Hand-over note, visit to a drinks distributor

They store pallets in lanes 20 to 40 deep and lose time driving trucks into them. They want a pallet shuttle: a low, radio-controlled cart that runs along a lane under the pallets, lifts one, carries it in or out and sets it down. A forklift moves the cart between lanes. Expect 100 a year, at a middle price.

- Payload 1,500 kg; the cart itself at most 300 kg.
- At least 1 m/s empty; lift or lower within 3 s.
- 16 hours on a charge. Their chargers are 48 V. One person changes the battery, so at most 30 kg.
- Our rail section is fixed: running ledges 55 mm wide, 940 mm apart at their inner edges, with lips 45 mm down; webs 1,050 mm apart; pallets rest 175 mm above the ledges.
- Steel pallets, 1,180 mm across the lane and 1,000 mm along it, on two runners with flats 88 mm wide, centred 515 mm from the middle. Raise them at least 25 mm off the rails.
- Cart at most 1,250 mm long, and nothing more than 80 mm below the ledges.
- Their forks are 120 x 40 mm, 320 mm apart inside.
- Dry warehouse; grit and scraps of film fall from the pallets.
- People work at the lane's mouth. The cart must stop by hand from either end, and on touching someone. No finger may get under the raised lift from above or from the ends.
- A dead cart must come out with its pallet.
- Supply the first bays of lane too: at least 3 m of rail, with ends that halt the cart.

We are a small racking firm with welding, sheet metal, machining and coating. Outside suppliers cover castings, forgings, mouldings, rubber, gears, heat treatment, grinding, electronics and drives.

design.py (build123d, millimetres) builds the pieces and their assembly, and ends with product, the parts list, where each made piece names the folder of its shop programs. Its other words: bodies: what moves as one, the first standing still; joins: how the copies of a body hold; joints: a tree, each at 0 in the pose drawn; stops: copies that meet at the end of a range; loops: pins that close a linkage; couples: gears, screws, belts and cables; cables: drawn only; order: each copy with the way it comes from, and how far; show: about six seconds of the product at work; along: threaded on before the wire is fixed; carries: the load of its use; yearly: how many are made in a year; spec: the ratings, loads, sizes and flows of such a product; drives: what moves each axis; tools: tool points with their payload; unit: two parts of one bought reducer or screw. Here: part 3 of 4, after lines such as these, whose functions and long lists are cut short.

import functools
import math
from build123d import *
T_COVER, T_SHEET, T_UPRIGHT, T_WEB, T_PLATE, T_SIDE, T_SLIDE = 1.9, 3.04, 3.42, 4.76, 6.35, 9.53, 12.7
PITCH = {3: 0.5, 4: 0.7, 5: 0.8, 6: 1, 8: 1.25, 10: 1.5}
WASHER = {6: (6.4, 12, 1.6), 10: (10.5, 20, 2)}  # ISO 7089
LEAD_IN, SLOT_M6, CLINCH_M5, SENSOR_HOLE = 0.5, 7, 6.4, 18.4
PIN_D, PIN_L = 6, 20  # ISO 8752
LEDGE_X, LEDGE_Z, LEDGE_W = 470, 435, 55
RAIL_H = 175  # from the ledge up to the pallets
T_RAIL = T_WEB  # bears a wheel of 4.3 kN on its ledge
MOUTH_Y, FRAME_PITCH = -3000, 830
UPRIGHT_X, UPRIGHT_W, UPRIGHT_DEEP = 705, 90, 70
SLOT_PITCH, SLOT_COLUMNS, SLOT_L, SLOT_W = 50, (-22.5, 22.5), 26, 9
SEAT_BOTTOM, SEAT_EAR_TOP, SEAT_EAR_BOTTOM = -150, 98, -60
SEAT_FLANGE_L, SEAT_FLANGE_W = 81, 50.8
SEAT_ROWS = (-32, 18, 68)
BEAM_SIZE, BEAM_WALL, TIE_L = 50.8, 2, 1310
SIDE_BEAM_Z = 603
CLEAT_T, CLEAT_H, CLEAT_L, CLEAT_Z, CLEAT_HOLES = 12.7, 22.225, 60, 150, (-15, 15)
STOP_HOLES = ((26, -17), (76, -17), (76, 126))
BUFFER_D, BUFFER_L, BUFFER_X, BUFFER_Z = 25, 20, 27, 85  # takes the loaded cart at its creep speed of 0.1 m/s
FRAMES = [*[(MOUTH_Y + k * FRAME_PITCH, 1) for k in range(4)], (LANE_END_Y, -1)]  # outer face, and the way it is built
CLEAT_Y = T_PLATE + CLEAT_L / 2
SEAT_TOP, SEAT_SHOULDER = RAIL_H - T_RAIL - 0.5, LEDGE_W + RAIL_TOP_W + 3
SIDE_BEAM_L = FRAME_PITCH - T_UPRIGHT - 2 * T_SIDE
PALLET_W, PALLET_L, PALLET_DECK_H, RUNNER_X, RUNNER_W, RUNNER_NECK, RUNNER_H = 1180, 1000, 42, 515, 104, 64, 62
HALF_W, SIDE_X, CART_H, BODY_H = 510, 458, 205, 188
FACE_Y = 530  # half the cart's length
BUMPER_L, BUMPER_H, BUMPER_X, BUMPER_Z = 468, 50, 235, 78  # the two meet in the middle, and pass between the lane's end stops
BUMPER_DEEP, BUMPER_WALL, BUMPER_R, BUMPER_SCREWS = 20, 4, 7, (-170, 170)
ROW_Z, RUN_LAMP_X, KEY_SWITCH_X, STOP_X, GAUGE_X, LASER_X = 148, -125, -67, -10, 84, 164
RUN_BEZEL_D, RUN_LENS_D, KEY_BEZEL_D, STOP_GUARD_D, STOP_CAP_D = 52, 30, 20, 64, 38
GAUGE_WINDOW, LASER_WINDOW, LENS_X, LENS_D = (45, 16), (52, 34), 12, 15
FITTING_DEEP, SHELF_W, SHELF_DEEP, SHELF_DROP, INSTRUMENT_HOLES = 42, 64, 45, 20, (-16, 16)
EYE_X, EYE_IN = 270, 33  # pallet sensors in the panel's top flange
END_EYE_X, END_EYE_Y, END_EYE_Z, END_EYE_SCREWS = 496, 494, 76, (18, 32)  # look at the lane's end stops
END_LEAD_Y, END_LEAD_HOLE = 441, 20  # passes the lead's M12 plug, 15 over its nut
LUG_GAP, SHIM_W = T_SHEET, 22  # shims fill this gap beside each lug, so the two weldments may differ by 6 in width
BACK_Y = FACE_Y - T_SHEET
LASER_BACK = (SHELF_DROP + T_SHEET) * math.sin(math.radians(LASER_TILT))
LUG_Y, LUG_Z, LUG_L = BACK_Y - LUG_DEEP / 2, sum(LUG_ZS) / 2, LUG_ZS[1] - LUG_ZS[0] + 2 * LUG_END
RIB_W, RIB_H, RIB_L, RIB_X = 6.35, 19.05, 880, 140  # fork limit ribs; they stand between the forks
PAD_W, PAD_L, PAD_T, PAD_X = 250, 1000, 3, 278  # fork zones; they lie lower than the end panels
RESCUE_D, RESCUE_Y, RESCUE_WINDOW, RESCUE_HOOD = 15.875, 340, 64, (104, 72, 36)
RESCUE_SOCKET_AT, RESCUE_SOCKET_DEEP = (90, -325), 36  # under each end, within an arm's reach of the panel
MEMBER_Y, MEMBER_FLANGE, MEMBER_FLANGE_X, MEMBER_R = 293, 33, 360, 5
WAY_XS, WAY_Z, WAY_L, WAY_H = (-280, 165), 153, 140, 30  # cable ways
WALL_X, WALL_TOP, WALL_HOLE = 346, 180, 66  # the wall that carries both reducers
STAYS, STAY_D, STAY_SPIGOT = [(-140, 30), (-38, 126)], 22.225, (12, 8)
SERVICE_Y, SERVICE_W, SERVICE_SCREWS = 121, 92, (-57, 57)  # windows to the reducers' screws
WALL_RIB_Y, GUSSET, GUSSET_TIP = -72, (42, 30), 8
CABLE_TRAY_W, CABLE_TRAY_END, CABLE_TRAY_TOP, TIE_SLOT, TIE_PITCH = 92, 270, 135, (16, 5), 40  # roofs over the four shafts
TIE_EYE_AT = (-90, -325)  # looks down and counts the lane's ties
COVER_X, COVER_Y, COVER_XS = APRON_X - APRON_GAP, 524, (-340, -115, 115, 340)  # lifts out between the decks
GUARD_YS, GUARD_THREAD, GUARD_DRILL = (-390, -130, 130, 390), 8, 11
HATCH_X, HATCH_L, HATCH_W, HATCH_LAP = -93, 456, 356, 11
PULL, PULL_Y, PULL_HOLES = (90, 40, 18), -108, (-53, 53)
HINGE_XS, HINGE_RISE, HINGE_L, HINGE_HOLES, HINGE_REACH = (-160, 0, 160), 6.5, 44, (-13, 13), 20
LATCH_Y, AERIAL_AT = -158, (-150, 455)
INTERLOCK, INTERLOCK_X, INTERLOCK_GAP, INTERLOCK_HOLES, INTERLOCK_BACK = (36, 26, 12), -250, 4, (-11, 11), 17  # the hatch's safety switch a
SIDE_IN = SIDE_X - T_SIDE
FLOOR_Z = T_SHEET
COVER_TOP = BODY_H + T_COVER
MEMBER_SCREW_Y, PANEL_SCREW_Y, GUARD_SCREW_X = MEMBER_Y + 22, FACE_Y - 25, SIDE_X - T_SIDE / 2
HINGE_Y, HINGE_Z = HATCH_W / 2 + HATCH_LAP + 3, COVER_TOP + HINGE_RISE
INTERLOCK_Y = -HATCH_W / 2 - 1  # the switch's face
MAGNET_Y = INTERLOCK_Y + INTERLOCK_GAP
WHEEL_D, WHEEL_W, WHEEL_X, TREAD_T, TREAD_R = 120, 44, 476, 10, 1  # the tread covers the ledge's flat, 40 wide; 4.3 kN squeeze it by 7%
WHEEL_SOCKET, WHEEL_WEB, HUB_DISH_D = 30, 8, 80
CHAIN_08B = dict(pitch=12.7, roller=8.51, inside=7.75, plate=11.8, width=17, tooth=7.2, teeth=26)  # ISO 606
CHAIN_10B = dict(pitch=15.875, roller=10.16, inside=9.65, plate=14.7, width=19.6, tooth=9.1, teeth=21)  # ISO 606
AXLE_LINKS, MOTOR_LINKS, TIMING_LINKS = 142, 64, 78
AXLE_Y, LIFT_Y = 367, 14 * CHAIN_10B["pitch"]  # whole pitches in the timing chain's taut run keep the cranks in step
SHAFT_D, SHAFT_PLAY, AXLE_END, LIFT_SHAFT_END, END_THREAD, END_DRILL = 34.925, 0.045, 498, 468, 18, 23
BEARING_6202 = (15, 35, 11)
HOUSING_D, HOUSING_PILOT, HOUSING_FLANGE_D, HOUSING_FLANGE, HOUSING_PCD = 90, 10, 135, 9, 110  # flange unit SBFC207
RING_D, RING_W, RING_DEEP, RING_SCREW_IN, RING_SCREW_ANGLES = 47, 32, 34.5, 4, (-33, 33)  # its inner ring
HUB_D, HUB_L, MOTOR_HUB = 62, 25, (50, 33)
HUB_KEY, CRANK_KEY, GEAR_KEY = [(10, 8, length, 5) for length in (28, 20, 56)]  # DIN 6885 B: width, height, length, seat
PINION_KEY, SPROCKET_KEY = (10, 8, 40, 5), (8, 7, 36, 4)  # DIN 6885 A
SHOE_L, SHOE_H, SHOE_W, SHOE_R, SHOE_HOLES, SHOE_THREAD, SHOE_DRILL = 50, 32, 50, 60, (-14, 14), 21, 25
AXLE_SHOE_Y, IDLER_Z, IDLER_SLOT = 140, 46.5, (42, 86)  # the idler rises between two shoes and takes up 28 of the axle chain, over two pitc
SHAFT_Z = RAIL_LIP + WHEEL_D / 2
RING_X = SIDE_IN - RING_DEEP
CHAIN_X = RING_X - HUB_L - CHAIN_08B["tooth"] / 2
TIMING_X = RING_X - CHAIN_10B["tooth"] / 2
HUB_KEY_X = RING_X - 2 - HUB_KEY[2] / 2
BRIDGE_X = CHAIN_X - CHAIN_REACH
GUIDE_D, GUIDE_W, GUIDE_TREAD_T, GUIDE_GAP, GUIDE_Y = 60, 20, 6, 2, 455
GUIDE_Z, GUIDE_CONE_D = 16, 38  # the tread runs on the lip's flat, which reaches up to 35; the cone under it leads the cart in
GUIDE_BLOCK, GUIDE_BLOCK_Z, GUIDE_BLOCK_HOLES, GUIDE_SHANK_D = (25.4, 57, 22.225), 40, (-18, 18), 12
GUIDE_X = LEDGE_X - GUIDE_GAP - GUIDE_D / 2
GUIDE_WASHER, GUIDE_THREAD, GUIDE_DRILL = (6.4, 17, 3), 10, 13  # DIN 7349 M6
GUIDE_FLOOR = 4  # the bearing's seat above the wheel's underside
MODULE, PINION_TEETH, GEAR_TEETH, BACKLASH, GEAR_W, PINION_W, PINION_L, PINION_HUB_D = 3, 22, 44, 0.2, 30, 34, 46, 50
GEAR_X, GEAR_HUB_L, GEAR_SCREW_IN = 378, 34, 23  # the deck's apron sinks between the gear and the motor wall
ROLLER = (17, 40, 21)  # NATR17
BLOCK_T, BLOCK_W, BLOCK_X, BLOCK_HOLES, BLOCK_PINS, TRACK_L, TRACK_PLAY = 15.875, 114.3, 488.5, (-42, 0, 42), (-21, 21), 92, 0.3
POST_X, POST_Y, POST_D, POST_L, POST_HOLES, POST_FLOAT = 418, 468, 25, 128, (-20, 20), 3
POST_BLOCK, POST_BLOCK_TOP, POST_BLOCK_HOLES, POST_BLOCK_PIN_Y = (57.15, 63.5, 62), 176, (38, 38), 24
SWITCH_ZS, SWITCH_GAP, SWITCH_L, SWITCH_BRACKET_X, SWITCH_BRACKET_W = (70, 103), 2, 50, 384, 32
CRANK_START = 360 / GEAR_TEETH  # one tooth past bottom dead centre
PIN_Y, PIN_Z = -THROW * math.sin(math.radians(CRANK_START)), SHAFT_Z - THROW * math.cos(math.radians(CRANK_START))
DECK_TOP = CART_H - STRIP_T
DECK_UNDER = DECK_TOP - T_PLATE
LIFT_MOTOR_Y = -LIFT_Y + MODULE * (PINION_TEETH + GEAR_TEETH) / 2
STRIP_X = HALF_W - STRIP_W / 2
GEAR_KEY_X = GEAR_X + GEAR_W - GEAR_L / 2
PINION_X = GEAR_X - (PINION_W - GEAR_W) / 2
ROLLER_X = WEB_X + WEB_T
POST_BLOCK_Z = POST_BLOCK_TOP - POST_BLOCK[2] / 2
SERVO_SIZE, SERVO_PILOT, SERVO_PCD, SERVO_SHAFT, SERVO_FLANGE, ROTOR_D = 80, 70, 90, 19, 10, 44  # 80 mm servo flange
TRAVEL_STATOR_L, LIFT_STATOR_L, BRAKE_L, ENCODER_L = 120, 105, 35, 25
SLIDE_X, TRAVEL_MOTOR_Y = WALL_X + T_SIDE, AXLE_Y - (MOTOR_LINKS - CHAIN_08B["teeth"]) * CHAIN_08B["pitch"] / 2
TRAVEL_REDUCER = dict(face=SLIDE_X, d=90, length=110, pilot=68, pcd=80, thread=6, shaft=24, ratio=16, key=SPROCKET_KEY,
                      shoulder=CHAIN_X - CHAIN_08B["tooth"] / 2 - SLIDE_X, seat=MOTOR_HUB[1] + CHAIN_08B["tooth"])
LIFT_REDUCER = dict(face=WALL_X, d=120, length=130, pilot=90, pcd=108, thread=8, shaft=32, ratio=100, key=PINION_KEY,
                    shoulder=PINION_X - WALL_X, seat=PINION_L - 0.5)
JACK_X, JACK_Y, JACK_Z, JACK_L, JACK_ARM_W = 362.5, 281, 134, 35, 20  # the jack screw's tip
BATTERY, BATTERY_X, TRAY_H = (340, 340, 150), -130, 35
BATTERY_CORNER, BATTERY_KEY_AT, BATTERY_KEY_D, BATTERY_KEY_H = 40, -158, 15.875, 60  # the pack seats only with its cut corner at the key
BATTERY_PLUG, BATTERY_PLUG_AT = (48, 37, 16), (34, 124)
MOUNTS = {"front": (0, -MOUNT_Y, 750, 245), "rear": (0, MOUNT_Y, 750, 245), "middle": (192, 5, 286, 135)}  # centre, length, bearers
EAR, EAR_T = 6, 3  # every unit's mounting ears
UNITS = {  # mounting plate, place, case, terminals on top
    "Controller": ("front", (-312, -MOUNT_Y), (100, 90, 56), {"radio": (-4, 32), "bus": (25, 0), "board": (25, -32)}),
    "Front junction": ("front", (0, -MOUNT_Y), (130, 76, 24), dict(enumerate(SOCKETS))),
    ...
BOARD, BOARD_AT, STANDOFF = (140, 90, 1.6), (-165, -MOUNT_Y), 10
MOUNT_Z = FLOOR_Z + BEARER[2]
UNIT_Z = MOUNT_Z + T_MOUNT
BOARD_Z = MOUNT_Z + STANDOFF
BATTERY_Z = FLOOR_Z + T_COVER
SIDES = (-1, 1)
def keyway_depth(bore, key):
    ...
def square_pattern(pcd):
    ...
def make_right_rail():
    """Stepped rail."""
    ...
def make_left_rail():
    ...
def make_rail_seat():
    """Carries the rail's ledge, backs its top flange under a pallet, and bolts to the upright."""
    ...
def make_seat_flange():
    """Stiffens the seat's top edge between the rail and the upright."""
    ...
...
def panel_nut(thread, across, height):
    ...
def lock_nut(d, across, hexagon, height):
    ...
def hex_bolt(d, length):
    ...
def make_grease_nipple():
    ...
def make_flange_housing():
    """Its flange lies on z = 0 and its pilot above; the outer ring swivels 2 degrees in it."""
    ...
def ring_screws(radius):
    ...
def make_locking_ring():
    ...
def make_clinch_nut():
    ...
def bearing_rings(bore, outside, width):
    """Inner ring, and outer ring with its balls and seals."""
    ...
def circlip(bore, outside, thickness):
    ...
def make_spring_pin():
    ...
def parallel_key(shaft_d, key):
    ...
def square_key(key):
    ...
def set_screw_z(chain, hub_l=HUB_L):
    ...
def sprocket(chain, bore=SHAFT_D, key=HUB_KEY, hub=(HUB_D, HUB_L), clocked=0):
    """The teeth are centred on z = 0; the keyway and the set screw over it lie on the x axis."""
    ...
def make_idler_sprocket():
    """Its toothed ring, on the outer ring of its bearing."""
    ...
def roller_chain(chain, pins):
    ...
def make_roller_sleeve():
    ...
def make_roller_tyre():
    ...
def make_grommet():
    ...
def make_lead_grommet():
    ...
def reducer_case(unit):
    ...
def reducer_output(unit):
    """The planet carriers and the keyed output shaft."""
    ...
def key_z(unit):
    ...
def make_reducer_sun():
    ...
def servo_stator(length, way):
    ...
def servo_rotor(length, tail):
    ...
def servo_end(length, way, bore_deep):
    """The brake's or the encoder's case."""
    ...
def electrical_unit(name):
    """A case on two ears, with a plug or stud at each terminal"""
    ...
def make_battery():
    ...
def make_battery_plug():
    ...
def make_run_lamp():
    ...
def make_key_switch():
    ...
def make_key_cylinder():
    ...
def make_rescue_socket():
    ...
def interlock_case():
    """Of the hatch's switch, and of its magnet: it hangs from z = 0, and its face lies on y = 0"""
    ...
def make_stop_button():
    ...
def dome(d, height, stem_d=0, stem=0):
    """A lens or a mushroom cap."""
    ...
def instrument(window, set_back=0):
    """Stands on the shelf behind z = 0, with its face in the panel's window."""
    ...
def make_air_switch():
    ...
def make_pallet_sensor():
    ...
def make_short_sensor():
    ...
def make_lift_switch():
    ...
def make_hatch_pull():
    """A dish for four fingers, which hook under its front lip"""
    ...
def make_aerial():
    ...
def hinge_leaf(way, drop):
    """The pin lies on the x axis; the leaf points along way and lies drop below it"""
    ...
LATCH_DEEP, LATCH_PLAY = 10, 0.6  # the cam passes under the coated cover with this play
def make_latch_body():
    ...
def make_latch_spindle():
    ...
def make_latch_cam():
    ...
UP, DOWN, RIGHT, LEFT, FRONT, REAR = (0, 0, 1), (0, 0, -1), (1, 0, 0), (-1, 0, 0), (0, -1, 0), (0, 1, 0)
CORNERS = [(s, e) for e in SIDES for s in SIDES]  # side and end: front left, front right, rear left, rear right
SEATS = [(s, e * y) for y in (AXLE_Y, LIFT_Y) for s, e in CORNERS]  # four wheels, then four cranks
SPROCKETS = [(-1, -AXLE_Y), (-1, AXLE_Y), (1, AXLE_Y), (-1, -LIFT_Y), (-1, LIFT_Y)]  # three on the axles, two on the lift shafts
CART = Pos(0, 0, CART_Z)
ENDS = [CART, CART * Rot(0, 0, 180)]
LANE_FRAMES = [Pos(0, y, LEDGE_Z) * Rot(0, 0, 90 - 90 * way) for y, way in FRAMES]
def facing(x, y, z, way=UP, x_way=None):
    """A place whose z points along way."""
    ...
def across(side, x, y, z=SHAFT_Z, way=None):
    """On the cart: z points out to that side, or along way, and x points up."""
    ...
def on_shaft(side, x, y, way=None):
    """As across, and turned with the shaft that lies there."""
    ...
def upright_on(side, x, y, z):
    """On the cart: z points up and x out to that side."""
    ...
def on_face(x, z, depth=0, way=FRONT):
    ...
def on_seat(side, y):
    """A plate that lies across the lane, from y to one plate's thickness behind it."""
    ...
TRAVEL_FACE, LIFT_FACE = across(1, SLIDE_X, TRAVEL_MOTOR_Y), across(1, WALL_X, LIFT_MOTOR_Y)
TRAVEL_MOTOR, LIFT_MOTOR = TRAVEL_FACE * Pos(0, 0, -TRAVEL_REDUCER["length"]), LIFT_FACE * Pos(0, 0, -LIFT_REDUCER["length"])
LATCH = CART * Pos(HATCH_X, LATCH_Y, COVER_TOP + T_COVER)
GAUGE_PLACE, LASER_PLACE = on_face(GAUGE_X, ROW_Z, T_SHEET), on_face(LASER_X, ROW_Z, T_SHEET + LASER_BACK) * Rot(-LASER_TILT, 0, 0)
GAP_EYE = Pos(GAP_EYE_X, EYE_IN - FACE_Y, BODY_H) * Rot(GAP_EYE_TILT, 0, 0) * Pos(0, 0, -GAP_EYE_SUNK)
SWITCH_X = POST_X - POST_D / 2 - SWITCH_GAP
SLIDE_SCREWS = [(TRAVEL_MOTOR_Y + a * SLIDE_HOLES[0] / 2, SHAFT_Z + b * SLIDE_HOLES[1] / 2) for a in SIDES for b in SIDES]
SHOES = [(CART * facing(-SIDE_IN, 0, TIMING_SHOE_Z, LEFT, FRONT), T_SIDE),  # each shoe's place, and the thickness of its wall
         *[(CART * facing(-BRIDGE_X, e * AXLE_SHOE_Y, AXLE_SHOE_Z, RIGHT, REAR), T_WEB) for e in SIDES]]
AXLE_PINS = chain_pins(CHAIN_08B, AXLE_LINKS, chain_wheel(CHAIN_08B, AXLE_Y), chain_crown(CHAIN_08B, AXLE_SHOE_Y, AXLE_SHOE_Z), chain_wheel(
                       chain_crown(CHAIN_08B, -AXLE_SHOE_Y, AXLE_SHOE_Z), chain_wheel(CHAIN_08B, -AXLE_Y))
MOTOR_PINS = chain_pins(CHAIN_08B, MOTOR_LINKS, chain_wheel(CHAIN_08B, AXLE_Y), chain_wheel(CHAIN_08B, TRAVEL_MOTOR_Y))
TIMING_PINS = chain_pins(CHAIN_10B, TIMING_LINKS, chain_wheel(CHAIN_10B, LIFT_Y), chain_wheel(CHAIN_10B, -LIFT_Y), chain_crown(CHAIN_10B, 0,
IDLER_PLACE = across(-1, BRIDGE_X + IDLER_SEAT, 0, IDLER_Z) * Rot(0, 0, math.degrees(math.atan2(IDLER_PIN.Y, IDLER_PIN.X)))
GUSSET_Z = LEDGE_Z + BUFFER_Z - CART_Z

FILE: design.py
BEAM_Y = FRAMES[1][0] + T_PLATE + T_UPRIGHT  # where the side beams begin

if __name__ == "__main__":
    seat, seat_flange, cleat, tie, end_stop = make_rail_seat(), make_seat_flange(), make_rail_cleat(), make_lane_tie(), make_end_stop()
    upright, foot, side_beam, beam_cap = make_upright(), make_foot_plate(), make_side_beam(), make_beam_cap()
    side_plate, rib, pad, rescue_pin, bearer = make_side_plate(), make_fork_rib(), make_fork_pad(), make_rescue_pin(), make_plate_bearer()
    panel, lug, shelf, bumper, bumper_strip = make_end_panel(), make_panel_lug(), make_instrument_shelf(), make_bumper(), make_bumper_strip()
    stay, cable_tray, gap_shelf, end_bracket, shoe = make_wall_stay(), make_cable_tray(), make_gap_sensor_shelf(), make_end_sensor_bracket(), make_chain_shoe()
    axle_bar, lift_bar, hub, wheel_tread = make_axle(), make_lift_shaft(), make_wheel_hub(), make_wheel_tread()
    guide_hub, guide_tread, guide_pin, guide_block = make_guide_hub(), make_guide_tread(), make_guide_pin(), make_guide_block()
    crank, lift_block, deck, skirt, strip = make_crank(), make_lift_block(), make_lift_deck(), make_deck_skirt(), make_grip_strip()
    post, bush, post_block, apron, shim, rescue_socket = make_lift_post(), make_post_bush(), make_post_block(), make_deck_apron(), make_lug_shim(), make_rescue_socket()
    service_cover, rescue_hood, gusset, guard, buffer = make_service_cover(), make_rescue_hood(), make_ear_gusset(), make_chain_guard(), make_stop_buffer()
    main_housing, main_inner, (guide_inner, guide_outer) = make_flange_housing(), make_locking_ring(), bearing_rings(*BEARING_6202)
    hub_clip, pin_clip, roller_clip = circlip(31, GUIDE_HUB_GROOVE[0], 1.5), circlip(GUIDE_PIN_GROOVE[0], 18.7, 1), circlip(CRANK_GROOVE[0], 21, 1)
    sleeve, tyre, grommet, lead_grommet, sun = make_roller_sleeve(), make_roller_tyre(), make_grommet(), make_lead_grommet(), make_reducer_sun()
    spring_pin, nipple, hub_key, crank_key = make_spring_pin(), make_grease_nipple(), square_key(HUB_KEY), square_key(CRANK_KEY)
    axle_sprocket, timing_sprocket = sprocket(CHAIN_08B), sprocket(CHAIN_10B, clocked=180 + CRANK_START)
    run_lamp, run_lens, key_switch, key_cylinder = make_run_lamp(), dome(RUN_LENS_D, 8), make_key_switch(), make_key_cylinder()
    stop_button, stop_cap, lens = make_stop_button(), dome(STOP_CAP_D, 9, 18, 4), dome(LENS_D, 1)
    gauge, laser = instrument(GAUGE_WINDOW), instrument(LASER_WINDOW, LASER_BACK)
    air_switch, pallet_sensor, short_sensor, lift_switch = make_air_switch(), make_pallet_sensor(), make_short_sensor(), make_lift_switch()
    fixed_leaf, moving_leaf = hinge_leaf(1, HINGE_RISE), hinge_leaf(-1, HINGE_RISE - T_COVER)
    units = {name: CART * Pos(*unit[1], UNIT_Z) * electrical_unit(name) for name, unit in UNITS.items()}
    m8x12, m8x16, m8x20, m8_flat = screw(7380, 8, 12), screw(7380, 8, 16), screw(7380, 8, 20), screw(10642, 8, 16)
    m5x8, m5x12, m4x8, m4x10 = screw(7380, 5, 8), screw(7380, 5, 12), screw(7380, 4, 8), screw(7380, 4, 10)
    m10x20, m10x25, m6x12, set_screw = screw(7380, 10, 20), screw(7380, 10, 25), screw(7380, 6, 12), screw(4026, 8, 10)
    m12_nut, m10_nut, m4_nut, clinch_nut = lock_nut(12, 18, 10.8, 14.4), lock_nut(10, 16, 8.4, 11.4), lock_nut(4, 7, 3.2, 5), make_clinch_nut()
    guides = [upright_on(s, GUIDE_X, e * GUIDE_Y, 0) for s, e in CORNERS]
    post_guides = [upright_on(s, POST_X, e * POST_Y, POST_BLOCK_TOP) for s, e in CORNERS]
    rollers = [across(s, ROLLER_X, e * LIFT_Y + PIN_Y, PIN_Z) for s, e in CORNERS]
    on_key = lambda d, key: facing(d / 2 + key[1] - key[3] + 10, 0, 0, RIGHT)

    assembly = Compound(children=[
        *[f * Pos(s * UPRIGHT_X, T_PLATE + UPRIGHT_DEEP / 2, -LEDGE_Z) * foot for f in LANE_FRAMES for s in SIDES],  # Foot plate
        *[f * Pos(s * UPRIGHT_X, T_PLATE, T_PLATE - LEDGE_Z) * upright for f in LANE_FRAMES for s in SIDES],  # Upright
        *[f * facing(0, T_PLATE + BEAM_SIZE / 2, SEAT_BOTTOM + BEAM_SIZE / 2, RIGHT) * tie for f in LANE_FRAMES],  # Lane tie
        *[f * on_seat(s, 0) * seat for f in LANE_FRAMES for s in SIDES],  # Rail seat
        *[f * Pos(s * (LEDGE_X + SEAT_SHOULDER + SEAT_FLANGE_L / 2), T_PLATE, SEAT_TOP) * seat_flange for f in LANE_FRAMES for s in SIDES],  # Seat flange
        *[f * facing(s * (LEDGE_X + LEDGE_W + T_RAIL), CLEAT_Y, CLEAT_Z, (s, 0, 0), REAR) * cleat for f in LANE_FRAMES for s in SIDES],  # Rail cleat
        *[f * facing(s * UPRIGHT_X + x, 0, z, FRONT) * m10x25 for f in LANE_FRAMES for s in SIDES for x in SLOT_COLUMNS for z in SEAT_ROWS],  # Seat screw
        *[f * facing(s * UPRIGHT_X + x, T_PLATE + T_UPRIGHT, z, REAR) * m10_nut for f in LANE_FRAMES for s in SIDES for x in SLOT_COLUMNS for z in SEAT_ROWS],  # Seat nut
        Pos(-LEDGE_X, MOUTH_Y, LEDGE_Z) * make_left_rail(),  # Left rail-1
        Pos(LEDGE_X, MOUTH_Y, LEDGE_Z) * make_right_rail(),  # Right rail-1
        *[f * facing(s * (LEDGE_X + LEDGE_W), CLEAT_Y + y, CLEAT_Z, (-s, 0, 0)) * m8x16 for f in LANE_FRAMES for s in SIDES for y in CLEAT_HOLES],  # Rail screw
        *[f * on_seat(s, -T_PLATE) * end_stop for f in LANE_FRAMES[::4] for s in SIDES],  # End stop
        *[f * facing(s * (LEDGE_X + x), -T_PLATE, z, FRONT) * m10x25 for f in LANE_FRAMES[::4] for s in SIDES for x, z in STOP_HOLES],  # End stop screw
        *[f * facing(s * (LEDGE_X + x), T_PLATE, z, REAR) * m10_nut for f in LANE_FRAMES[::4] for s in SIDES for x, z in STOP_HOLES],  # End stop nut
        *[f * facing(s * (LEDGE_X + BUFFER_X), 0, BUFFER_Z, REAR) * buffer for f in LANE_FRAMES[::4] for s in SIDES],  # Stop buffer
        *[facing(s * UPRIGHT_X, BEAM_Y + T_SIDE + SIDE_BEAM_L / 2, SIDE_BEAM_Z, REAR) * side_beam for s in SIDES],  # Side beam
        *[facing(s * UPRIGHT_X, BEAM_Y + y, SIDE_BEAM_Z, REAR) * beam_cap for s in SIDES for y in (0, T_SIDE + SIDE_BEAM_L)],  # Beam cap
        *[facing(s * UPRIGHT_X, BEAM_Y + y, SIDE_BEAM_Z, way) * m8x12 for y, way in ((-T_UPRIGHT, FRONT), (FRAME_PITCH, REAR)) for s in SIDES],  # Beam screw
        Pos(0, 0, LEDGE_Z + RAIL_H) * make_pallet(),  # Pallet-1

        CART * make_belly_pan(),  # Belly pan-1
        *[CART * facing(s * SIDE_IN, 0, 0, (s, 0, 0), (0, s, 0)) * side_plate for s in SIDES],  # Side plate
        CART * Pos(0, -MEMBER_Y, FLOOR_Z) * make_front_cross_member(),  # Front cross member-1
        CART * Pos(0, MEMBER_Y, FLOOR_Z) * make_rear_cross_member(),  # Rear cross member-1
        CART * facing(WALL_X, 0, 0, RIGHT, REAR) * make_motor_wall(),  # Motor wall-1
        *[across(1, SLIDE_X + STAY_L / 2, y, z) * stay for y, z in STAYS],  # Wall stay
        CART * facing(SLIDE_X, WALL_RIB_Y + T_WEB, FLOOR_Z, FRONT) * make_wall_rib(),  # Wall rib-1
        *[CART * facing(s * SIDE_X, e * BACK_Y, GUSSET_Z + s * e * T_PLATE / 2, (0, 0, -s * e), (s, 0, 0)) * gusset for s, e in CORNERS],  # Ear gusset
        CART * Pos(-BRIDGE_X, 0, 0) * make_cable_bridge(),  # Cable bridge-1
        *[CART * Pos(CABLE_TRAY_END - CABLE_TRAY_L / 2, e * y, CABLE_TRAY_TOP) * cable_tray for y in (MEMBER_Y - CABLE_TRAY_W / 2, MEMBER_Y + T_WEB + CABLE_TRAY_W / 2) for e in SIDES],  # Cable tray
        CART * facing(SWITCH_BRACKET_X, POST_Y, 0, RIGHT, REAR) * make_switch_bracket(),  # Switch bracket-1
        *[CART * Pos(s * RIB_X, 0, 0) * rib for s in SIDES],  # Fork rib
        *[CART * Pos(s * PAD_X, 0, -PAD_T) * pad for s in SIDES],  # Fork pad
        *[CART * facing(0, e * RESCUE_Y, FLOOR_Z + RESCUE_D / 2, RIGHT) * rescue_pin for e in SIDES],  # Rescue pin
        *[CART * facing(0, e * RESCUE_Y, FLOOR_Z + RESCUE_HOOD[2], DOWN) * rescue_hood for e in SIDES],  # Rescue hood

        CART * Pos(BATTERY_X, 0, FLOOR_Z) * make_battery_tray(),  # Battery tray-1
        CART * Pos(BATTERY_X + BATTERY_KEY_AT, BATTERY_KEY_AT, BATTERY_Z) * make_battery_key(),  # Battery key-1
        *[CART * Pos(x + s * spread, y, FLOOR_Z) * bearer for x, y, _, spread in MOUNTS.values() for s in SIDES],  # Plate bearer
        *[CART * facing(x, e * MEMBER_Y, WAY_Z, (0, e, 0)) * grommet for e in SIDES for x in WAY_XS],  # Grommet

        *[on_shaft(1, 0, e * AXLE_Y) * axle_bar for e in SIDES],  # Axle
        *[on_shaft(1, 0, e * LIFT_Y) * lift_bar for e in SIDES],  # Lift shaft
        *[across(s, SIDE_IN, y) * main_housing for s, y in SEATS],  # Main bearing housing
        *[on_shaft(s, RING_X, y) * main_inner for s, y in SEATS],  # Main bearing inner ring
        *[on_shaft(s, RING_X, y) * place * screw(4026, 6, 6) for s, y in SEATS for place in ring_screws((SHAFT_D - SHAFT_PLAY) / 2 + 6)],  # Ring set screw
        *[across(s, SIDE_X, y) * Pos(*p) * hex_bolt(12, 35) for s, y in SEATS for p in square_pattern(HOUSING_PCD)],  # Housing screw
        *[across(s, SIDE_IN - HOUSING_FLANGE, y) * facing(*p, 0, DOWN) * m12_nut for s, y in SEATS for p in square_pattern(HOUSING_PCD)],  # Housing nut
        *[on_shaft(s, AXLE_END - HUB_KEY[2] / 2 - LEAD_IN, e * AXLE_Y) * hub_key for s, e in CORNERS],  # Wheel key
        *[on_shaft(s, WHEEL_X, e * AXLE_Y) * hub for s, e in CORNERS],  # Wheel hub
        *[on_shaft(s, WHEEL_X, e * AXLE_Y) * wheel_tread for s, e in CORNERS],  # Wheel tread
        *[across(s, AXLE_END + WHEEL_WEB, e * AXLE_Y) * m10x20 for s, e in CORNERS],  # End screw with thread lock
        *[on_shaft(s, CHAIN_X, y) * axle_sprocket for s, y in SPROCKETS[:3]],  # Axle sprocket
        *[on_shaft(s, TIMING_X, y, -s) * timing_sprocket for s, y in SPROCKETS[3:]],  # Timing sprocket
        *[on_shaft(s, HUB_KEY_X, y) * hub_key for s, y in SPROCKETS],  # Hub key
        *[on_shaft(s, CHAIN_X + set_screw_z(CHAIN_08B), y) * on_key(SHAFT_D, HUB_KEY) * set_screw for s, y in SPROCKETS[:3]],  # Hub set screw
        *[on_shaft(s, TIMING_X - set_screw_z(CHAIN_10B), y) * on_key(SHAFT_D, HUB_KEY) * set_screw for s, y in SPROCKETS[3:]],  # Hub set screw
        across(-1, CHAIN_X, 0) * roller_chain(CHAIN_08B, AXLE_PINS),  # Axle chain-1
        across(1, CHAIN_X, 0, way=-1) * roller_chain(CHAIN_08B, MOTOR_PINS),  # Motor chain-1
        across(-1, TIMING_X, 0) * roller_chain(CHAIN_10B, TIMING_PINS),  # Timing chain-1
        across(1, CHAIN_X, TRAVEL_MOTOR_Y) * sprocket(CHAIN_08B, TRAVEL_REDUCER["shaft"], SPROCKET_KEY, MOTOR_HUB),  # Motor sprocket-1
        TRAVEL_FACE * Pos(0, 0, key_z(TRAVEL_REDUCER)) * parallel_key(TRAVEL_REDUCER["shaft"], SPROCKET_KEY),  # Sprocket key-1
        across(1, CHAIN_X + set_screw_z(CHAIN_08B, MOTOR_HUB[1]), TRAVEL_MOTOR_Y) * on_key(TRAVEL_REDUCER["shaft"], SPROCKET_KEY) * set_screw,  # Sprocket set screw-1
        TRAVEL_FACE * reducer_case(TRAVEL_REDUCER),  # Travel reducer case-1
        TRAVEL_FACE * reducer_output(TRAVEL_REDUCER),  # Travel reducer output-1
        TRAVEL_MOTOR * sun,  # Travel reducer sun-1
        TRAVEL_MOTOR * servo_stator(TRAVEL_STATOR_L, 1),  # Travel motor stator-1
        TRAVEL_MOTOR * servo_rotor(TRAVEL_STATOR_L, BRAKE_L + 12),  # Travel motor rotor-1
        TRAVEL_MOTOR * Pos(0, 0, -TRAVEL_STATOR_L) * servo_end(BRAKE_L, 1, BRAKE_L),  # Travel motor brake-1
        TRAVEL_MOTOR * Pos(0, 0, -TRAVEL_STATOR_L - BRAKE_L) * servo_end(ENCODER_L, 1, 14),  # Travel motor encoder-1
        CART * facing(SLIDE_X, TRAVEL_MOTOR_Y, SHAFT_Z, RIGHT, REAR) * make_motor_slide(),  # Motor slide-1
        *[TRAVEL_FACE * Pos(*p, T_SLIDE) * screw(4762, 6, 25) for p in square_pattern(TRAVEL_REDUCER["pcd"])],  # Travel reducer screw
        *[across(1, WALL_X, y, z, -1) * ring(*WASHER[10]) for y, z in SLIDE_SCREWS],  # Slide washer
        *[across(1, WALL_X - WASHER[10][2], y, z, -1) * hex_bolt(10, 25) for y, z in SLIDE_SCREWS],  # Slide screw
        CART * facing(JACK_X, JACK_Y + JACK_L, JACK_Z, REAR) * hex_bolt(8, JACK_L),  # Jack screw-1
        CART * facing(JACK_X, MEMBER_Y + T_WEB, JACK_Z, REAR) * panel_nut(8, 13, 6.8),  # Jack screw nut-1
        *[place * shoe for place, _ in SHOES],  # Chain shoe
        *[place * Pos(y, 0, wall) * ring(*WASHER[6]) for place, wall in SHOES for y in SHOE_HOLES],  # Slot washer
        *[place * Pos(y, 0, wall + WASHER[6][2]) * hex_bolt(6, 25) for place, wall in SHOES for y in SHOE_HOLES],  # Slot screw
        across(-1, BRIDGE_X, 0, IDLER_Z) * make_idler_stud(),  # Idler stud-1
        IDLER_PLACE * make_idler_sprocket(),  # Idler sprocket-1
        IDLER_PLACE * guide_inner,  # Idler inner ring-1
        across(-1, BRIDGE_X + IDLER_GROOVE[1] + 0.05, 0, IDLER_Z) * pin_clip,  # Idler circlip-1
        across(-1, BRIDGE_X - T_WEB, 0, IDLER_Z, 1) * ring(*WASHER[10]),  # Slide washer-5
        across(-1, BRIDGE_X - T_WEB - WASHER[10][2], 0, IDLER_Z, 1) * hex_bolt(10, 25),  # Slide screw-5
        *[across(s, SIDE_X, e * SERVICE_Y) * service_cover for s, e in CORNERS],  # Service cover
        *[across(s, SIDE_X + T_COVER, e * SERVICE_Y, SHAFT_Z + z) * m5x8 for s, e in CORNERS for z in SERVICE_SCREWS],  # Service cover screw

        *[g * Pos(0, 0, GUIDE_BLOCK_Z) * guide_block for g in guides],  # Guide block
        *[g * Pos(0, 0, GUIDE_BLOCK_Z) * guide_pin for g in guides],  # Guide pin
        *[g * Pos(0, 0, GUIDE_BLOCK_Z + GUIDE_BLOCK[2]) * ring(*GUIDE_WASHER) for g in guides],  # Guide pin washer
        *[g * Pos(0, 0, GUIDE_BLOCK_Z + GUIDE_BLOCK[2] + GUIDE_WASHER[2]) * m6x12 for g in guides],  # Guide pin screw
        *[g * Pos(0, 0, GUIDE_Z) * guide_hub for g in guides],  # Guide hub
        *[g * Pos(0, 0, GUIDE_Z) * guide_tread for g in guides],  # Guide tread
        *[g * Pos(0, 0, GUIDE_Z + GUIDE_FLOOR) * guide_outer for g in guides],  # Guide bearing outer ring
        *[g * Pos(0, 0, GUIDE_Z + GUIDE_FLOOR) * guide_inner for g in guides],  # Guide bearing inner ring
        *[g * Pos(0, 0, GUIDE_Z + GUIDE_HUB_GROOVE[1]) * hub_clip for g in guides],  # Guide hub circlip
        *[g * Pos(0, 0, GUIDE_BLOCK_Z + GUIDE_PIN_GROOVE[1] + 0.25) * pin_clip for g in guides],  # Guide pin circlip
        *[across(s, SIDE_X, e * y, z) * m8x20 for s, e in CORNERS for y, z in GUIDE_BLOCK_SCREWS],  # Guide block screw

        *[on_shaft(s, LIFT_SHAFT_END, e * LIFT_Y) * crank for s, e in CORNERS],  # Crank
        *[on_shaft(s, LIFT_SHAFT_END - CRANK_KEY[2] / 2 - LEAD_IN, e * LIFT_Y) * crank_key for s, e in CORNERS],  # Crank key
        *[across(s, ROLLER_X - 0.2, e * LIFT_Y) * screw(10642, 10, 25) for s, e in CORNERS],  # Crank screw with thread lock
        *[place * sleeve for place in rollers],  # Track roller inner ring
        *[place * tyre for place in rollers],  # Track roller outer ring
        *[place * Pos(0, 0, ROLLER[2] + 0.1) * roller_clip for place in rollers],  # Roller circlip
        on_shaft(1, GEAR_X + GEAR_W, -LIFT_Y, -1) * make_lift_gear(),  # Lift gear-1
        on_shaft(1, GEAR_KEY_X, -LIFT_Y) * square_key(GEAR_KEY),  # Gear key-1
        on_shaft(1, GEAR_X - GEAR_HUB_L + GEAR_SCREW_IN, -LIFT_Y) * on_key(SHAFT_D, GEAR_KEY) * set_screw,  # Hub set screw-6
        across(1, PINION_X, LIFT_MOTOR_Y) * make_lift_pinion(),  # Lift pinion-1
        LIFT_FACE * Pos(0, 0, key_z(LIFT_REDUCER)) * parallel_key(LIFT_REDUCER["shaft"], PINION_KEY),  # Pinion key-1
        across(1, PINION_X + PINION_L, LIFT_MOTOR_Y) * make_end_washer(),  # End washer-1
        across(1, PINION_X + PINION_L + T_PLATE, LIFT_MOTOR_Y) * m10x20,  # End screw with thread lock-5
        LIFT_FACE * reducer_case(LIFT_REDUCER),  # Lift reducer case-1
        LIFT_FACE * reducer_output(LIFT_REDUCER),  # Lift reducer output-1
        LIFT_MOTOR * sun,  # Lift reducer sun-1
        LIFT_MOTOR * servo_stator(LIFT_STATOR_L, -1),  # Lift motor stator-1
        LIFT_MOTOR * servo_rotor(LIFT_STATOR_L, BRAKE_L + 12),  # Lift motor rotor-1
        LIFT_MOTOR * Pos(0, 0, -LIFT_STATOR_L) * servo_end(BRAKE_L, -1, BRAKE_L),  # Lift motor brake-1
        LIFT_MOTOR * Pos(0, 0, -LIFT_STATOR_L - BRAKE_L) * servo_end(ENCODER_L, -1, 14),  # Lift motor encoder-1
        *[LIFT_FACE * Pos(*p, T_SIDE) * screw(4762, 8, 25) for p in square_pattern(LIFT_REDUCER["pcd"])],  # Lift reducer screw
        *[m * facing(*p, -SERVO_FLANGE, DOWN) * screw(4762, 5, 20) for m in (TRAVEL_MOTOR, LIFT_MOTOR) for p in square_pattern(SERVO_PCD)],  # Motor screw
        *[across(1, SWITCH_X, POST_Y, z) * lift_switch for z in SWITCH_ZS],  # Lift switch
        *[across(1, x, POST_Y, z, way) * panel_nut(12, 17, 4) for x, way in ((SWITCH_BRACKET_X, -1), (SWITCH_BRACKET_X + T_WEB, 1)) for z in SWITCH_ZS],  # Lift switch nut
        *[place * post_block for place in post_guides],  # Post block
        *[place * end * bush for place in post_guides for end in (Pos(), facing(0, 0, -POST_BLOCK[2], DOWN))],  # Post bush
        *[across(s, SIDE_IN - POST_BLOCK[0], e * POST_Y, POST_BLOCK_Z, -s) * nipple for s, e in CORNERS],  # Grease nipple
        *[across(s, SIDE_X, e * y, z) * spring_pin for s, e in CORNERS for y, z in POST_BLOCK_PINS],  # Post block pin
        *[across(s, SIDE_X, e * y, z) * m8x20 for s, e in CORNERS for y, z in POST_BLOCK_SCREWS],  # Post block screw
        *[upright_on(s, HALF_W, 0, DECK_TOP) * deck for s in SIDES],  # Lift deck
        *[CART * facing(s * HALF_W, 0, 0, (s, 0, 0), (0, s, 0)) * skirt for s in SIDES],  # Deck skirt
        *[upright_on(s, STRIP_X, 0, DECK_TOP) * strip for s in SIDES],  # Grip strip
        *[upright_on(s, POST_X, e * POST_Y, DECK_UNDER) * post for s in SIDES for e in SIDES],  # Lift post
        *[CART * facing(s * BLOCK_X, e * LIFT_Y, DECK_UNDER, (s, 0, 0), (0, s, 0)) * lift_block for s in SIDES for e in SIDES],  # Lift block
        *[upright_on(s, x, y, DECK_TOP) * m8x16 for s in SIDES for x, y in POST_SCREWS],  # Lift post screw
        *[upright_on(s, x, y, DECK_TOP - LEAD_IN) * spring_pin for s in SIDES for x, y in DECK_PINS],  # Lift block pin
        *[upright_on(s, x, y, DECK_TOP - 0.04) * m8_flat for s in SIDES for x, y in BLOCK_SCREWS],  # Lift block screw
        *[upright_on(s, HALF_W, 0, DECK_TOP) * apron for s in SIDES],  # Deck apron
        *[upright_on(s, x, y, DECK_TOP + T_COVER) * m4x8 for s in SIDES for x, y in APRON_SCREWS],  # Apron screw with thread lock

        *[end * Pos(0, -FACE_Y, 0) * panel for end in ENDS],  # End panel
        *[end * facing(s * (SIDE_IN - LUG_GAP), -LUG_Y, LUG_Z, (-s, 0, 0)) * lug for end in ENDS for s in SIDES],  # Panel lug
        *[end * facing(s * SIDE_IN, -LUG_Y, LUG_Z, (-s, 0, 0)) * shim for end in ENDS for s in SIDES],  # Lug shim
        *[end * facing(s * SIDE_X, -y, z, (s, 0, 0)) * screw(7380, 8, 25) for end in ENDS for s in SIDES for y, z in LUG_SCREWS],  # Panel screw
        *[end * place * Pos(0, -SHELF_DROP - T_SHEET, 0) * Rot(-90, 0, 0) * shelf for end in ENDS for place in (GAUGE_PLACE, LASER_PLACE)],  # Instrument shelf
        *[end * GAP_EYE * gap_shelf for end in ENDS],  # Gap sensor shelf
        *[end * facing(x, -PANEL_SCREW_Y, BODY_H - T_SHEET, DOWN) * clinch_nut for end in ENDS for x in COVER_XS],  # Clinch nut
        *[end * on_face(s * BUMPER_X, BUMPER_Z) * bumper for end in ENDS for s in SIDES],  # Bumper
        *[end * on_face(s * BUMPER_X, BUMPER_Z) * bumper_strip for end in ENDS for s in SIDES],  # Bumper strip
        *[end * on_face(s * BUMPER_X + x, BUMPER_Z, T_SHEET, REAR) * m5x8 for end in ENDS for s in SIDES for x in BUMPER_SCREWS],  # Bumper screw
        *[end * on_face(s * BUMPER_X, BUMPER_Z, T_SHEET) * air_switch for end in ENDS for s in SIDES],  # Bumper air switch
        *[end * on_face(RUN_LAMP_X, ROW_Z) * run_lamp for end in ENDS],  # Run lamp
        *[end * on_face(RUN_LAMP_X, ROW_Z, -4) * run_lens for end in ENDS],  # Run lamp lens
        *[end * on_face(KEY_SWITCH_X, ROW_Z) * key_switch for end in ENDS],  # Key switch
        *[end * on_face(KEY_SWITCH_X, ROW_Z) * key_cylinder for end in ENDS],  # Key switch cylinder
        *[end * on_face(STOP_X, ROW_Z) * stop_button for end in ENDS],  # Emergency stop button
        *[end * on_face(STOP_X, ROW_Z, -6) * stop_cap for end in ENDS],  # Emergency stop cap
        *[end * on_face(x, ROW_Z, T_SHEET, REAR) * panel_nut(22, 27, 5) for end in ENDS for x in (RUN_LAMP_X, STOP_X)],  # Large panel nut
        *[end * on_face(KEY_SWITCH_X, ROW_Z, T_SHEET, REAR) * panel_nut(16, 19, 4) for end in ENDS],  # Small panel nut
        *[end * GAUGE_PLACE * gauge for end in ENDS],  # Battery gauge
        *[end * LASER_PLACE * laser for end in ENDS],  # Laser sensor
        *[end * LASER_PLACE * Pos(s * LENS_X, 0, LASER_BACK + T_SHEET + 1) * lens for end in ENDS for s in SIDES],  # Laser lens
        *[end * place * facing(x, -SHELF_DROP - T_SHEET, -FITTING_DEEP / 2, FRONT) * m4x8 for end in ENDS for place in (GAUGE_PLACE, LASER_PLACE) for x in INSTRUMENT_HOLES],  # Instrument screw
        *[end * Pos(s * EYE_X, EYE_IN - FACE_Y, BODY_H) * pallet_sensor for end in ENDS for s in SIDES],  # Pallet sensor
        *[end * facing(s * EYE_X, EYE_IN - FACE_Y, BODY_H - T_SHEET, DOWN) * panel_nut(18, 24, 4) for end in ENDS for s in SIDES],  # Sensor nut
        *[end * facing(*TIE_EYE_AT, 0, DOWN) * pallet_sensor for end in ENDS],  # Tie sensor
        *[end * Pos(*TIE_EYE_AT, FLOOR_Z) * panel_nut(18, 24, 4) for end in ENDS],  # Sensor nut
        *[end * GAP_EYE * short_sensor for end in ENDS],  # Gap sensor
        *[end * GAP_EYE * facing(0, 0, -T_SHEET, DOWN) * panel_nut(18, 24, 4) for end in ENDS],  # Sensor nut
        *[CART * facing(s * SIDE_X, e * END_EYE_Y, END_EYE_Z, (0, 0, s * e), (s, 0, 0)) * end_bracket for s, e in CORNERS],  # End sensor bracket
        *[across(s, SIDE_X + T_SHEET, e * y, z) * m5x12 for s, e in CORNERS for y, z in BRACKET_SCREWS],  # Bracket screw
        *[CART * facing(s * END_EYE_X, e * END_EYE_Y, END_EYE_Z, (0, e, 0)) * short_sensor for s, e in CORNERS],  # End sensor
        *[CART * facing(s * END_EYE_X, e * (END_EYE_Y - T_SHEET), END_EYE_Z, (0, -e, 0)) * panel_nut(18, 24, 4) for s, e in CORNERS],  # Sensor nut
        *[across(s, SIDE_IN, e * END_LEAD_Y, END_EYE_Z) * lead_grommet for s, e in CORNERS],  # Lead grommet
        *[end * facing(*RESCUE_SOCKET_AT, 0, DOWN) * rescue_socket for end in ENDS],  # Rescue socket
        *[end * Pos(*RESCUE_SOCKET_AT, FLOOR_Z) * panel_nut(22, 27, 5) for end in ENDS],  # Socket nut

        CART * Pos(*MOUNTS["front"][:2], MOUNT_Z) * make_front_plate(),  # Front plate-1
        CART * Pos(*MOUNTS["rear"][:2], MOUNT_Z) * make_rear_plate(),  # Rear plate-1
        CART * Pos(*MOUNTS["middle"][:2], MOUNT_Z) * make_middle_plate(),  # Middle plate-1
        *[CART * Pos(*p, UNIT_Z) * m5x12 for mount in MOUNTS for p in mount_screws(mount)],  # Plate screw
        units["Controller"],  # Controller-1
        units["Front junction"],  # Front junction-1
        units["Lift drive"],  # Lift drive-1
        units["Rear junction"],  # Rear junction-1
        units["Travel drive"],  # Travel drive-1
        units["Converter"],  # Converter-1
        units["Receiver"],  # Receiver-1
        units["Fuse"],  # Fuse-1
        units["Isolator"],  # Isolator-1
        units["Terminal block"],  # Terminal block-1
        units["Contactor"],  # Contactor-1
        units["Control fuse"],  # Control fuse-1
        units["Safety relay"],  # Safety relay-1
        units["Precharge module"],  # Precharge module-1
        *[CART * Pos(*p, UNIT_Z + EAR_T) * m4x8 for name in UNITS for p in unit_screws(name)],  # Unit screw with thread lock
        *[CART * Pos(*p, MOUNT_Z) * ring(3, 4.2, STANDOFF) for p in BOARD_SCREWS],  # Standoff
        CART * Pos(*BOARD_AT, BOARD_Z) * make_stop_board(),  # Stop board-1
        *[CART * Pos(*p, BOARD_Z + BOARD[2]) * screw(7380, 3, 6) for p in BOARD_SCREWS],  # Board screw
        CART * Pos(BATTERY_X, 0, BATTERY_Z) * make_battery(),  # Battery-1
        CART * Pos(BATTERY_X + BATTERY[0] / 2, BATTERY_PLUG_AT[0], BATTERY_Z + BATTERY_PLUG_AT[1]) * make_battery_plug(),  # Battery plug-1

        *[upright_on(s, SIDE_X, 0, BODY_H) * guard for s in SIDES],  # Chain guard
        *[upright_on(s, GUARD_SCREW_X, y, COVER_TOP) * m4x8 for s in SIDES for y in GUARD_YS],  # Guard screw with thread lock
        CART * Pos(0, 0, BODY_H) * make_top_cover(),  # Top cover-1
        *[CART * Pos(*p, COVER_TOP) * m5x8 for p in COVER_SCREWS],  # Cover screw with thread lock
        CART * Pos(*AERIAL_AT, COVER_TOP) * make_aerial(),  # Aerial-1
        CART * facing(*AERIAL_AT, BODY_H, DOWN) * panel_nut(16, 19, 4),  # Small panel nut-3
        CART * Pos(HATCH_X, 0, COVER_TOP) * make_battery_hatch(),  # Battery hatch-1
        *[CART * Pos(HATCH_X + x, HINGE_Y, HINGE_Z) * fixed_leaf for x in HINGE_XS],  # Hinge fixed leaf
        *[CART * Pos(HATCH_X + x, HINGE_Y, HINGE_Z) * moving_leaf for x in HINGE_XS],  # Hinge moving leaf
        *[CART * Pos(HATCH_X + x, HINGE_Y + way * HINGE_REACH, z + T_COVER + 2) * m4x10 for way, z in ((1, BODY_H), (-1, COVER_TOP)) for x in HINGE_SCREWS],  # Hinge screw
        *[CART * facing(HATCH_X + x, HINGE_Y + way * HINGE_REACH, z, DOWN) * m4_nut for way, z in ((1, BODY_H), (-1, COVER_TOP)) for x in HINGE_SCREWS],  # Hinge nut
        CART * Pos(HATCH_X, PULL_Y, COVER_TOP + T_COVER) * make_hatch_pull(),  # Hatch pull-1
        *[CART * Pos(HATCH_X + x, PULL_Y, COVER_TOP + T_COVER + 2) * m4x10 for x in PULL_HOLES],  # Pull screw
        *[CART * facing(HATCH_X + x, PULL_Y, COVER_TOP, DOWN) * m4_nut for x in PULL_HOLES],  # Pull nut
        CART * Pos(INTERLOCK_X, INTERLOCK_Y, BODY_H) * interlock_case(),  # Hatch switch-1
        CART * Pos(INTERLOCK_X, MAGNET_Y, COVER_TOP) * Rot(0, 0, 180) * interlock_case(),  # Hatch magnet-1
        *[CART * Pos(*p, z + T_COVER) * screw(7380, 4, 20) for places, z in ((INTERLOCK_SCREWS, BODY_H), (MAGNET_SCREWS, COVER_TOP)) for p in places],  # Hatch switch screw
        *[CART * facing(*p, z - INTERLOCK[2], DOWN) * m4_nut for places, z in ((INTERLOCK_SCREWS, BODY_H), (MAGNET_SCREWS, COVER_TOP)) for p in places],  # Hatch switch nut
        LATCH * make_latch_body(),  # Latch body-1
        LATCH * make_latch_spindle(),  # Latch spindle-1
        LATCH * facing(0, 0, -T_COVER, DOWN) * panel_nut(22, 27, 5),  # Large panel nut-5
        LATCH * make_latch_cam(),  # Latch cam-1
        LATCH * facing(0, 0, -LATCH_DEEP - 3.1, DOWN) * m5x8,  # Latch screw-1
    ])


# ================================================================ the product
def copies(piece, *numbers):
    return [f"{piece}-{n}" for n in numbers]


def first(piece, count, start=1):
    return copies(piece, *range(start, start + count))


def made(piece, material, finish):
    return piece, {"folder": piece.lower().replace(" ", "_"), "material": material, "finish": finish}


def bought(piece, name, finish=None, grams=None, *threads, **more):
    given = {"finish": finish, "grams": grams, "threads": list(threads)}
    return piece, {"bought": name, **{key: value for key, value in given.items() if value}, **more}


def thread(d, start, end, male=False, pitch=None):
    return {"male": male, "d": d, "pitch": pitch or PITCH[d], "from": list(start), "to": list(end)}


def barrel(d, z0, z1, pitch=1):
    return thread(d, (0, 0, z0), (0, 0, z1), True, pitch)


def nut_thread(d, height, pitch=1):
    return thread(d, (0, 0, 0), (0, 0, height), False, pitch)


def reducer_threads(unit):
    return [*(thread(unit["thread"], (x, y, 0), (x, y, -20)) for x, y in square_pattern(unit["pcd"])),
            *(thread(5, (x, y, -unit["length"]), (x, y, 14 - unit["length"])) for x, y in square_pattern(SERVO_PCD))]


def sprocket_thread(chain, bore=SHAFT_D, key=HUB_KEY, hub=(HUB_D, HUB_L)):
    return thread(8, (hub[0] / 2, 0, set_screw_z(chain, hub[1])), (keyway_depth(bore, key), 0, set_screw_z(chain, hub[1])))


S235, C45, GALVANISED, ALUMINIUM = "mild steel S235", "steel C45", "galvanised steel DX51D", "aluminium 5052-H32"
RED, PALE, BLUE, ORANGE, DARK = "#c8402a paint", "#c2c2b4 paint", "#23407e paint", "#d9633d paint", "#38383c paint"
ZINC, BLACKENED, BLACK, GREY = "zinc steel", "blackened steel", "black plastic", "grey plastic"
TRAVEL_SERVO = "brushless servo motor 48 V 1000 W 3000 rpm 3.2 N m, 80 mm frame, with 17-bit encoder and spring-applied 24 V brake 4 N m"
LIFT_SERVO = "brushless servo motor 48 V 750 W 3000 rpm 2.4 N m, 80 mm frame, with 17-bit encoder and 24 V holding brake 3.2 N m"
TRAVEL_GEARBOX = "planetary reducer 16:1, 90 mm frame, 110 N m, for 4 kN radial load"  # its chain pulls 2.6 kN at peak
LIFT_GEARBOX = "planetary reducer 100:1, 120 mm frame, 230 N m, output on taper rollers for 9 kN radial load"  # its pinion bears 5.6 kN under 1,500 kg
MAIN_BEARING = "self-aligning ball bearing unit SBFC207-22, piloted flange, bore 34.925"  # the loaded axles slope 0.4 degrees in them
GUIDE_BEARING, TRACK_ROLLER = "BEARING 6202", "needle track roller bearing NATR17-PP, 17 x 40 x 21"
IDLER_UNIT = "idler sprocket 08B-1, 16 teeth, on a sealed ball bearing, bore 15"
RUN_LAMP, STOP_BUTTON = "two-colour signal lamp, white and amber LEDs 24 V 0.5 W, 22 mm", "emergency stop button with guard collar, 22 mm, two normally closed contacts, 24 V 3 A"
KEY_SWITCH = "key switch, 16 mm, off and on, key free in both, 60 V 0.5 A"

LASER, HINGE, LATCH_UNIT = "laser distance sensor 0.03 to 10 m, 24 V, with window", "torque hinge 1 N m", "quarter-turn cam latch, 22 mm"
INSTRUMENT_THREADS = [thread(4, (x, -SHELF_DROP, -FITTING_DEEP / 2), (x, 9 - SHELF_DROP, -FITTING_DEEP / 2)) for x in INSTRUMENT_HOLES]
OUTPUT_END = LIFT_REDUCER["shoulder"] + LIFT_REDUCER["seat"]
RING_THREADS = [thread(6, outer.position, inner.position) for outer, inner in zip(ring_screws(RING_D / 2), ring_screws(SHAFT_D / 2))]

PIECES = dict([
    made("Foot plate", S235, BLUE), made("Upright", S235, BLUE), made("Lane tie", S235, PALE), made("Rail seat", S235, PALE),
    made("Rail cleat", S235, PALE), made("Left rail", GALVANISED, ZINC), made("Right rail", GALVANISED, ZINC), made("End stop", S235, PALE),
    made("Seat flange", S235, PALE), made("Side beam", S235, ORANGE), made("Beam cap", S235, ORANGE),
    made("Belly pan", S235, RED), made("Side plate", S235, RED), made("Front cross member", S235, RED), made("Rear cross member", S235, RED),
    made("Motor wall", S235, RED), made("Fork rib", S235, RED), made("Rescue pin", S235, RED), made("Rescue hood", S235, RED), made("Battery tray", S235, RED),
    made("Wall rib", S235, RED), made("Ear gusset", S235, RED), made("Cable bridge", S235, RED), made("Plate bearer", S235, RED), made("Fork pad", "rubber NBR", "black rubber"),
    made("Wall stay", S235, RED), made("Cable tray", S235, RED), made("Switch bracket", S235, RED), made("Battery key", S235, RED),
    made("Axle", "alloy steel 42CrMo4", BLACKENED), made("Lift shaft", "alloy steel 42CrMo4", BLACKENED), made("Motor slide", S235, ZINC), made("Idler stud", C45, BLACKENED),
    made("Wheel hub", C45, BLACKENED), made("Wheel tread", "cast polyurethane", "#2e2a2c plastic"), made("End washer", S235, ZINC), made("Chain shoe", "acetal (POM)", "white plastic"),
    made("Guide block", S235, ZINC), made("Guide pin", C45, BLACKENED), made("Guide hub", C45, ZINC), made("Guide tread", "cast polyurethane", "#2e2a2c plastic"),
    made("Crank", "alloy steel 42CrMo4", BLACKENED), made("Lift gear", "case-hardening steel 16MnCr5", "steel"), made("Lift pinion", "case-hardening steel 16MnCr5", "steel"),
    made("Post block", S235, ZINC), made("Post bush", "phosphor bronze", "bronze"), made("Lift post", C45, "steel"),
    made("Lift deck", S235, DARK), made("Deck skirt", S235, DARK), made("Grip strip", "rubber NBR", "black rubber"), made("Lift block", C45, BLACKENED),
    made("Deck apron", S235, DARK), made("Lug shim", GALVANISED, ZINC),
    made("End panel", S235, RED), made("Panel lug", S235, RED), made("Instrument shelf", S235, RED), made("Gap sensor shelf", S235, RED), made("End sensor bracket", S235, DARK),
    made("Bumper", "rubber EPDM", "black rubber"), made("Bumper strip", S235, ZINC),
    *[made(f"{mount.title()} plate", ALUMINIUM, "aluminium") for mount in MOUNTS],
    made("Stop board", "FR4", "green"), made("Top cover", S235, DARK), made("Chain guard", S235, DARK), made("Battery hatch", ALUMINIUM, DARK), made("Service cover", S235, RED),

    bought("Pallet", f"flat steel pallet {PALLET_W} x {PALLET_L}", "#c3c3bb paint", 28000, prop=True),
    bought("Stop buffer", f"rubber buffer {BUFFER_D} x {BUFFER_L}", "black rubber", material="rubber NBR"),
    # Screws in tapped holes go in with medium thread lock; those into a bumper, and its air switch, with thread sealant.
    *[bought(piece, "ISO7380 M10x25", ZINC) for piece in ("Seat screw", "End stop screw")], *[bought(piece, "ISO7040 M10", ZINC) for piece in ("Seat nut", "End stop nut")],
    bought("Rail screw", "ISO7380 M8x16", ZINC), bought("Beam screw", "ISO7380 M8x12", ZINC), bought("Lift post screw", "ISO7380 M8x16"),
    bought("Housing screw", "ISO4017 M12x35"), bought("Housing nut", "ISO7040 M12"), bought("Ring set screw", "ISO4026 M6x6"),
    bought("Guide pin screw", "ISO7380 M6x12"), bought("Guide pin washer", "thick washer DIN 7349 M6, 6.4 x 17 x 3", ZINC, material=S235),
    bought("Clinch nut", "CLINCH M5"), *[bought(piece, "ISO10511 M4") for piece in ("Hinge nut", "Pull nut", "Hatch switch nut")],
    *[bought(piece, "ISO7380 M8x20") for piece in ("Guide block screw", "Post block screw")], bought("Panel screw", "ISO7380 M8x25"), bought("Hatch switch screw", "ISO7380 M4x20"),
    bought("Lift block screw", "ISO10642 M8x16"), bought("Crank screw with thread lock", "ISO10642 M10x25"),
    *[bought(piece, "ISO7380 M5x8") for piece in ("Bumper screw", "Cover screw with thread lock", "Service cover screw", "Latch screw")],
    *[bought(piece, "ISO7380 M4x8") for piece in ("Instrument screw", "Unit screw with thread lock", "Guard screw with thread lock", "Apron screw with thread lock")],
    *[bought(piece, "ISO4026 M8x10") for piece in ("Sprocket set screw", "Hub set screw")],
    *[bought(piece, "ISO7380 M5x12") for piece in ("Plate screw", "Bracket screw")], *[bought(piece, "ISO7380 M4x10") for piece in ("Hinge screw", "Pull screw")],
    bought("End screw with thread lock", "ISO7380 M10x20"), bought("Board screw", "ISO7380 M3x6"), bought("Slot screw", "ISO4017 M6x25"), bought("Slot washer", "ISO7089 M6"),
    bought("Slide screw", "ISO4017 M10x25"), bought("Slide washer", "ISO7089 M10"), bought("Jack screw", f"ISO4017 M8x{JACK_L}"), bought("Jack screw nut", "ISO4032 M8"),
    bought("Lift reducer screw", "ISO4762 M8x25"), bought("Travel reducer screw", "ISO4762 M6x25"), bought("Motor screw", "ISO4762 M5x20"), bought("Standoff", "STANDOFF M3x10"),
    *[bought(piece, f"spring pin ISO 8752 {PIN_D} x {PIN_L}", BLACKENED, material="spring steel") for piece in ("Post block pin", "Lift block pin")],
    *[bought(piece, "parallel key DIN 6885 {} {} x {} x {}".format(form, *key), "steel") for piece, form, key in (
        ("Wheel key", "B", HUB_KEY), ("Hub key", "B", HUB_KEY), ("Crank key", "B", CRANK_KEY), ("Gear key", "B", GEAR_KEY), ("Pinion key", "A", PINION_KEY), ("Sprocket key", "A", SPROCKET_KEY))],
    bought("Grease nipple", "grease nipple DIN 71412 A M6", ZINC, 3, barrel(6, 0, -5.5)),
    bought("Main bearing housing", MAIN_BEARING, "#2f5a48 paint", 1150), bought("Main bearing inner ring", MAIN_BEARING, "steel", 190, *RING_THREADS),
    bought("Guide bearing outer ring", GUIDE_BEARING), bought("Guide bearing inner ring", GUIDE_BEARING),
    bought("Track roller outer ring", TRACK_ROLLER, "steel", 95), bought("Track roller inner ring", TRACK_ROLLER, "steel", 50),
    *[bought(piece, f"circlip {size}", BLACKENED, material="spring steel", flexible=True) for piece, size in (
        ("Guide hub circlip", "DIN 472 35 x 1.5"), ("Guide pin circlip", "DIN 471 15 x 1"), ("Idler circlip", "DIN 471 15 x 1"), ("Roller circlip", "DIN 471 17 x 1"))],
    bought("Axle sprocket", "sprocket 08B-1, 26 teeth, bored 34.925 H7 with keyway", BLACKENED, 800, sprocket_thread(CHAIN_08B)),
    bought("Motor sprocket", "sprocket 08B-1, 26 teeth, bored 24 H7 with keyway", BLACKENED, 830, sprocket_thread(CHAIN_08B, TRAVEL_REDUCER["shaft"], SPROCKET_KEY, MOTOR_HUB)),
    bought("Timing sprocket", "sprocket 10B-1, 21 teeth, bored 34.925 H7, keyways in line as a pair", BLACKENED, 930, sprocket_thread(CHAIN_10B)),
    bought("Idler sprocket", IDLER_UNIT, BLACKENED, 150), bought("Idler inner ring", IDLER_UNIT, "steel", 15),
    bought("Axle chain", f"roller chain 08B-1, {AXLE_LINKS} links", "steel", 1250), bought("Motor chain", f"roller chain 08B-1, {MOTOR_LINKS} links", "steel", 560),
    bought("Timing chain", f"roller chain 10B-1, {TIMING_LINKS} links", "steel", 1150),
    bought("Travel reducer case", TRAVEL_GEARBOX, "aluminium", 2200, *reducer_threads(TRAVEL_REDUCER)),
    bought("Travel reducer output", TRAVEL_GEARBOX, "steel", 1500), bought("Travel reducer sun", TRAVEL_GEARBOX, "steel", 180),
    bought("Travel motor stator", TRAVEL_SERVO, "black paint", 2500), bought("Travel motor rotor", TRAVEL_SERVO, "steel", 950),
    bought("Travel motor brake", TRAVEL_SERVO, "aluminium", 750), bought("Travel motor encoder", TRAVEL_SERVO, BLACK, 150),
    bought("Lift reducer case", LIFT_GEARBOX, "aluminium", 4800, *reducer_threads(LIFT_REDUCER)),
    bought("Lift reducer output", LIFT_GEARBOX, "steel", 3600, thread(10, (0, 0, OUTPUT_END), (0, 0, OUTPUT_END - END_DRILL))), bought("Lift reducer sun", LIFT_GEARBOX, "steel", 180),
    bought("Lift motor stator", LIFT_SERVO, "black paint", 2100), bought("Lift motor rotor", LIFT_SERVO, "steel", 850),
    bought("Lift motor brake", LIFT_SERVO, "aluminium", 750), bought("Lift motor encoder", LIFT_SERVO, BLACK, 150),
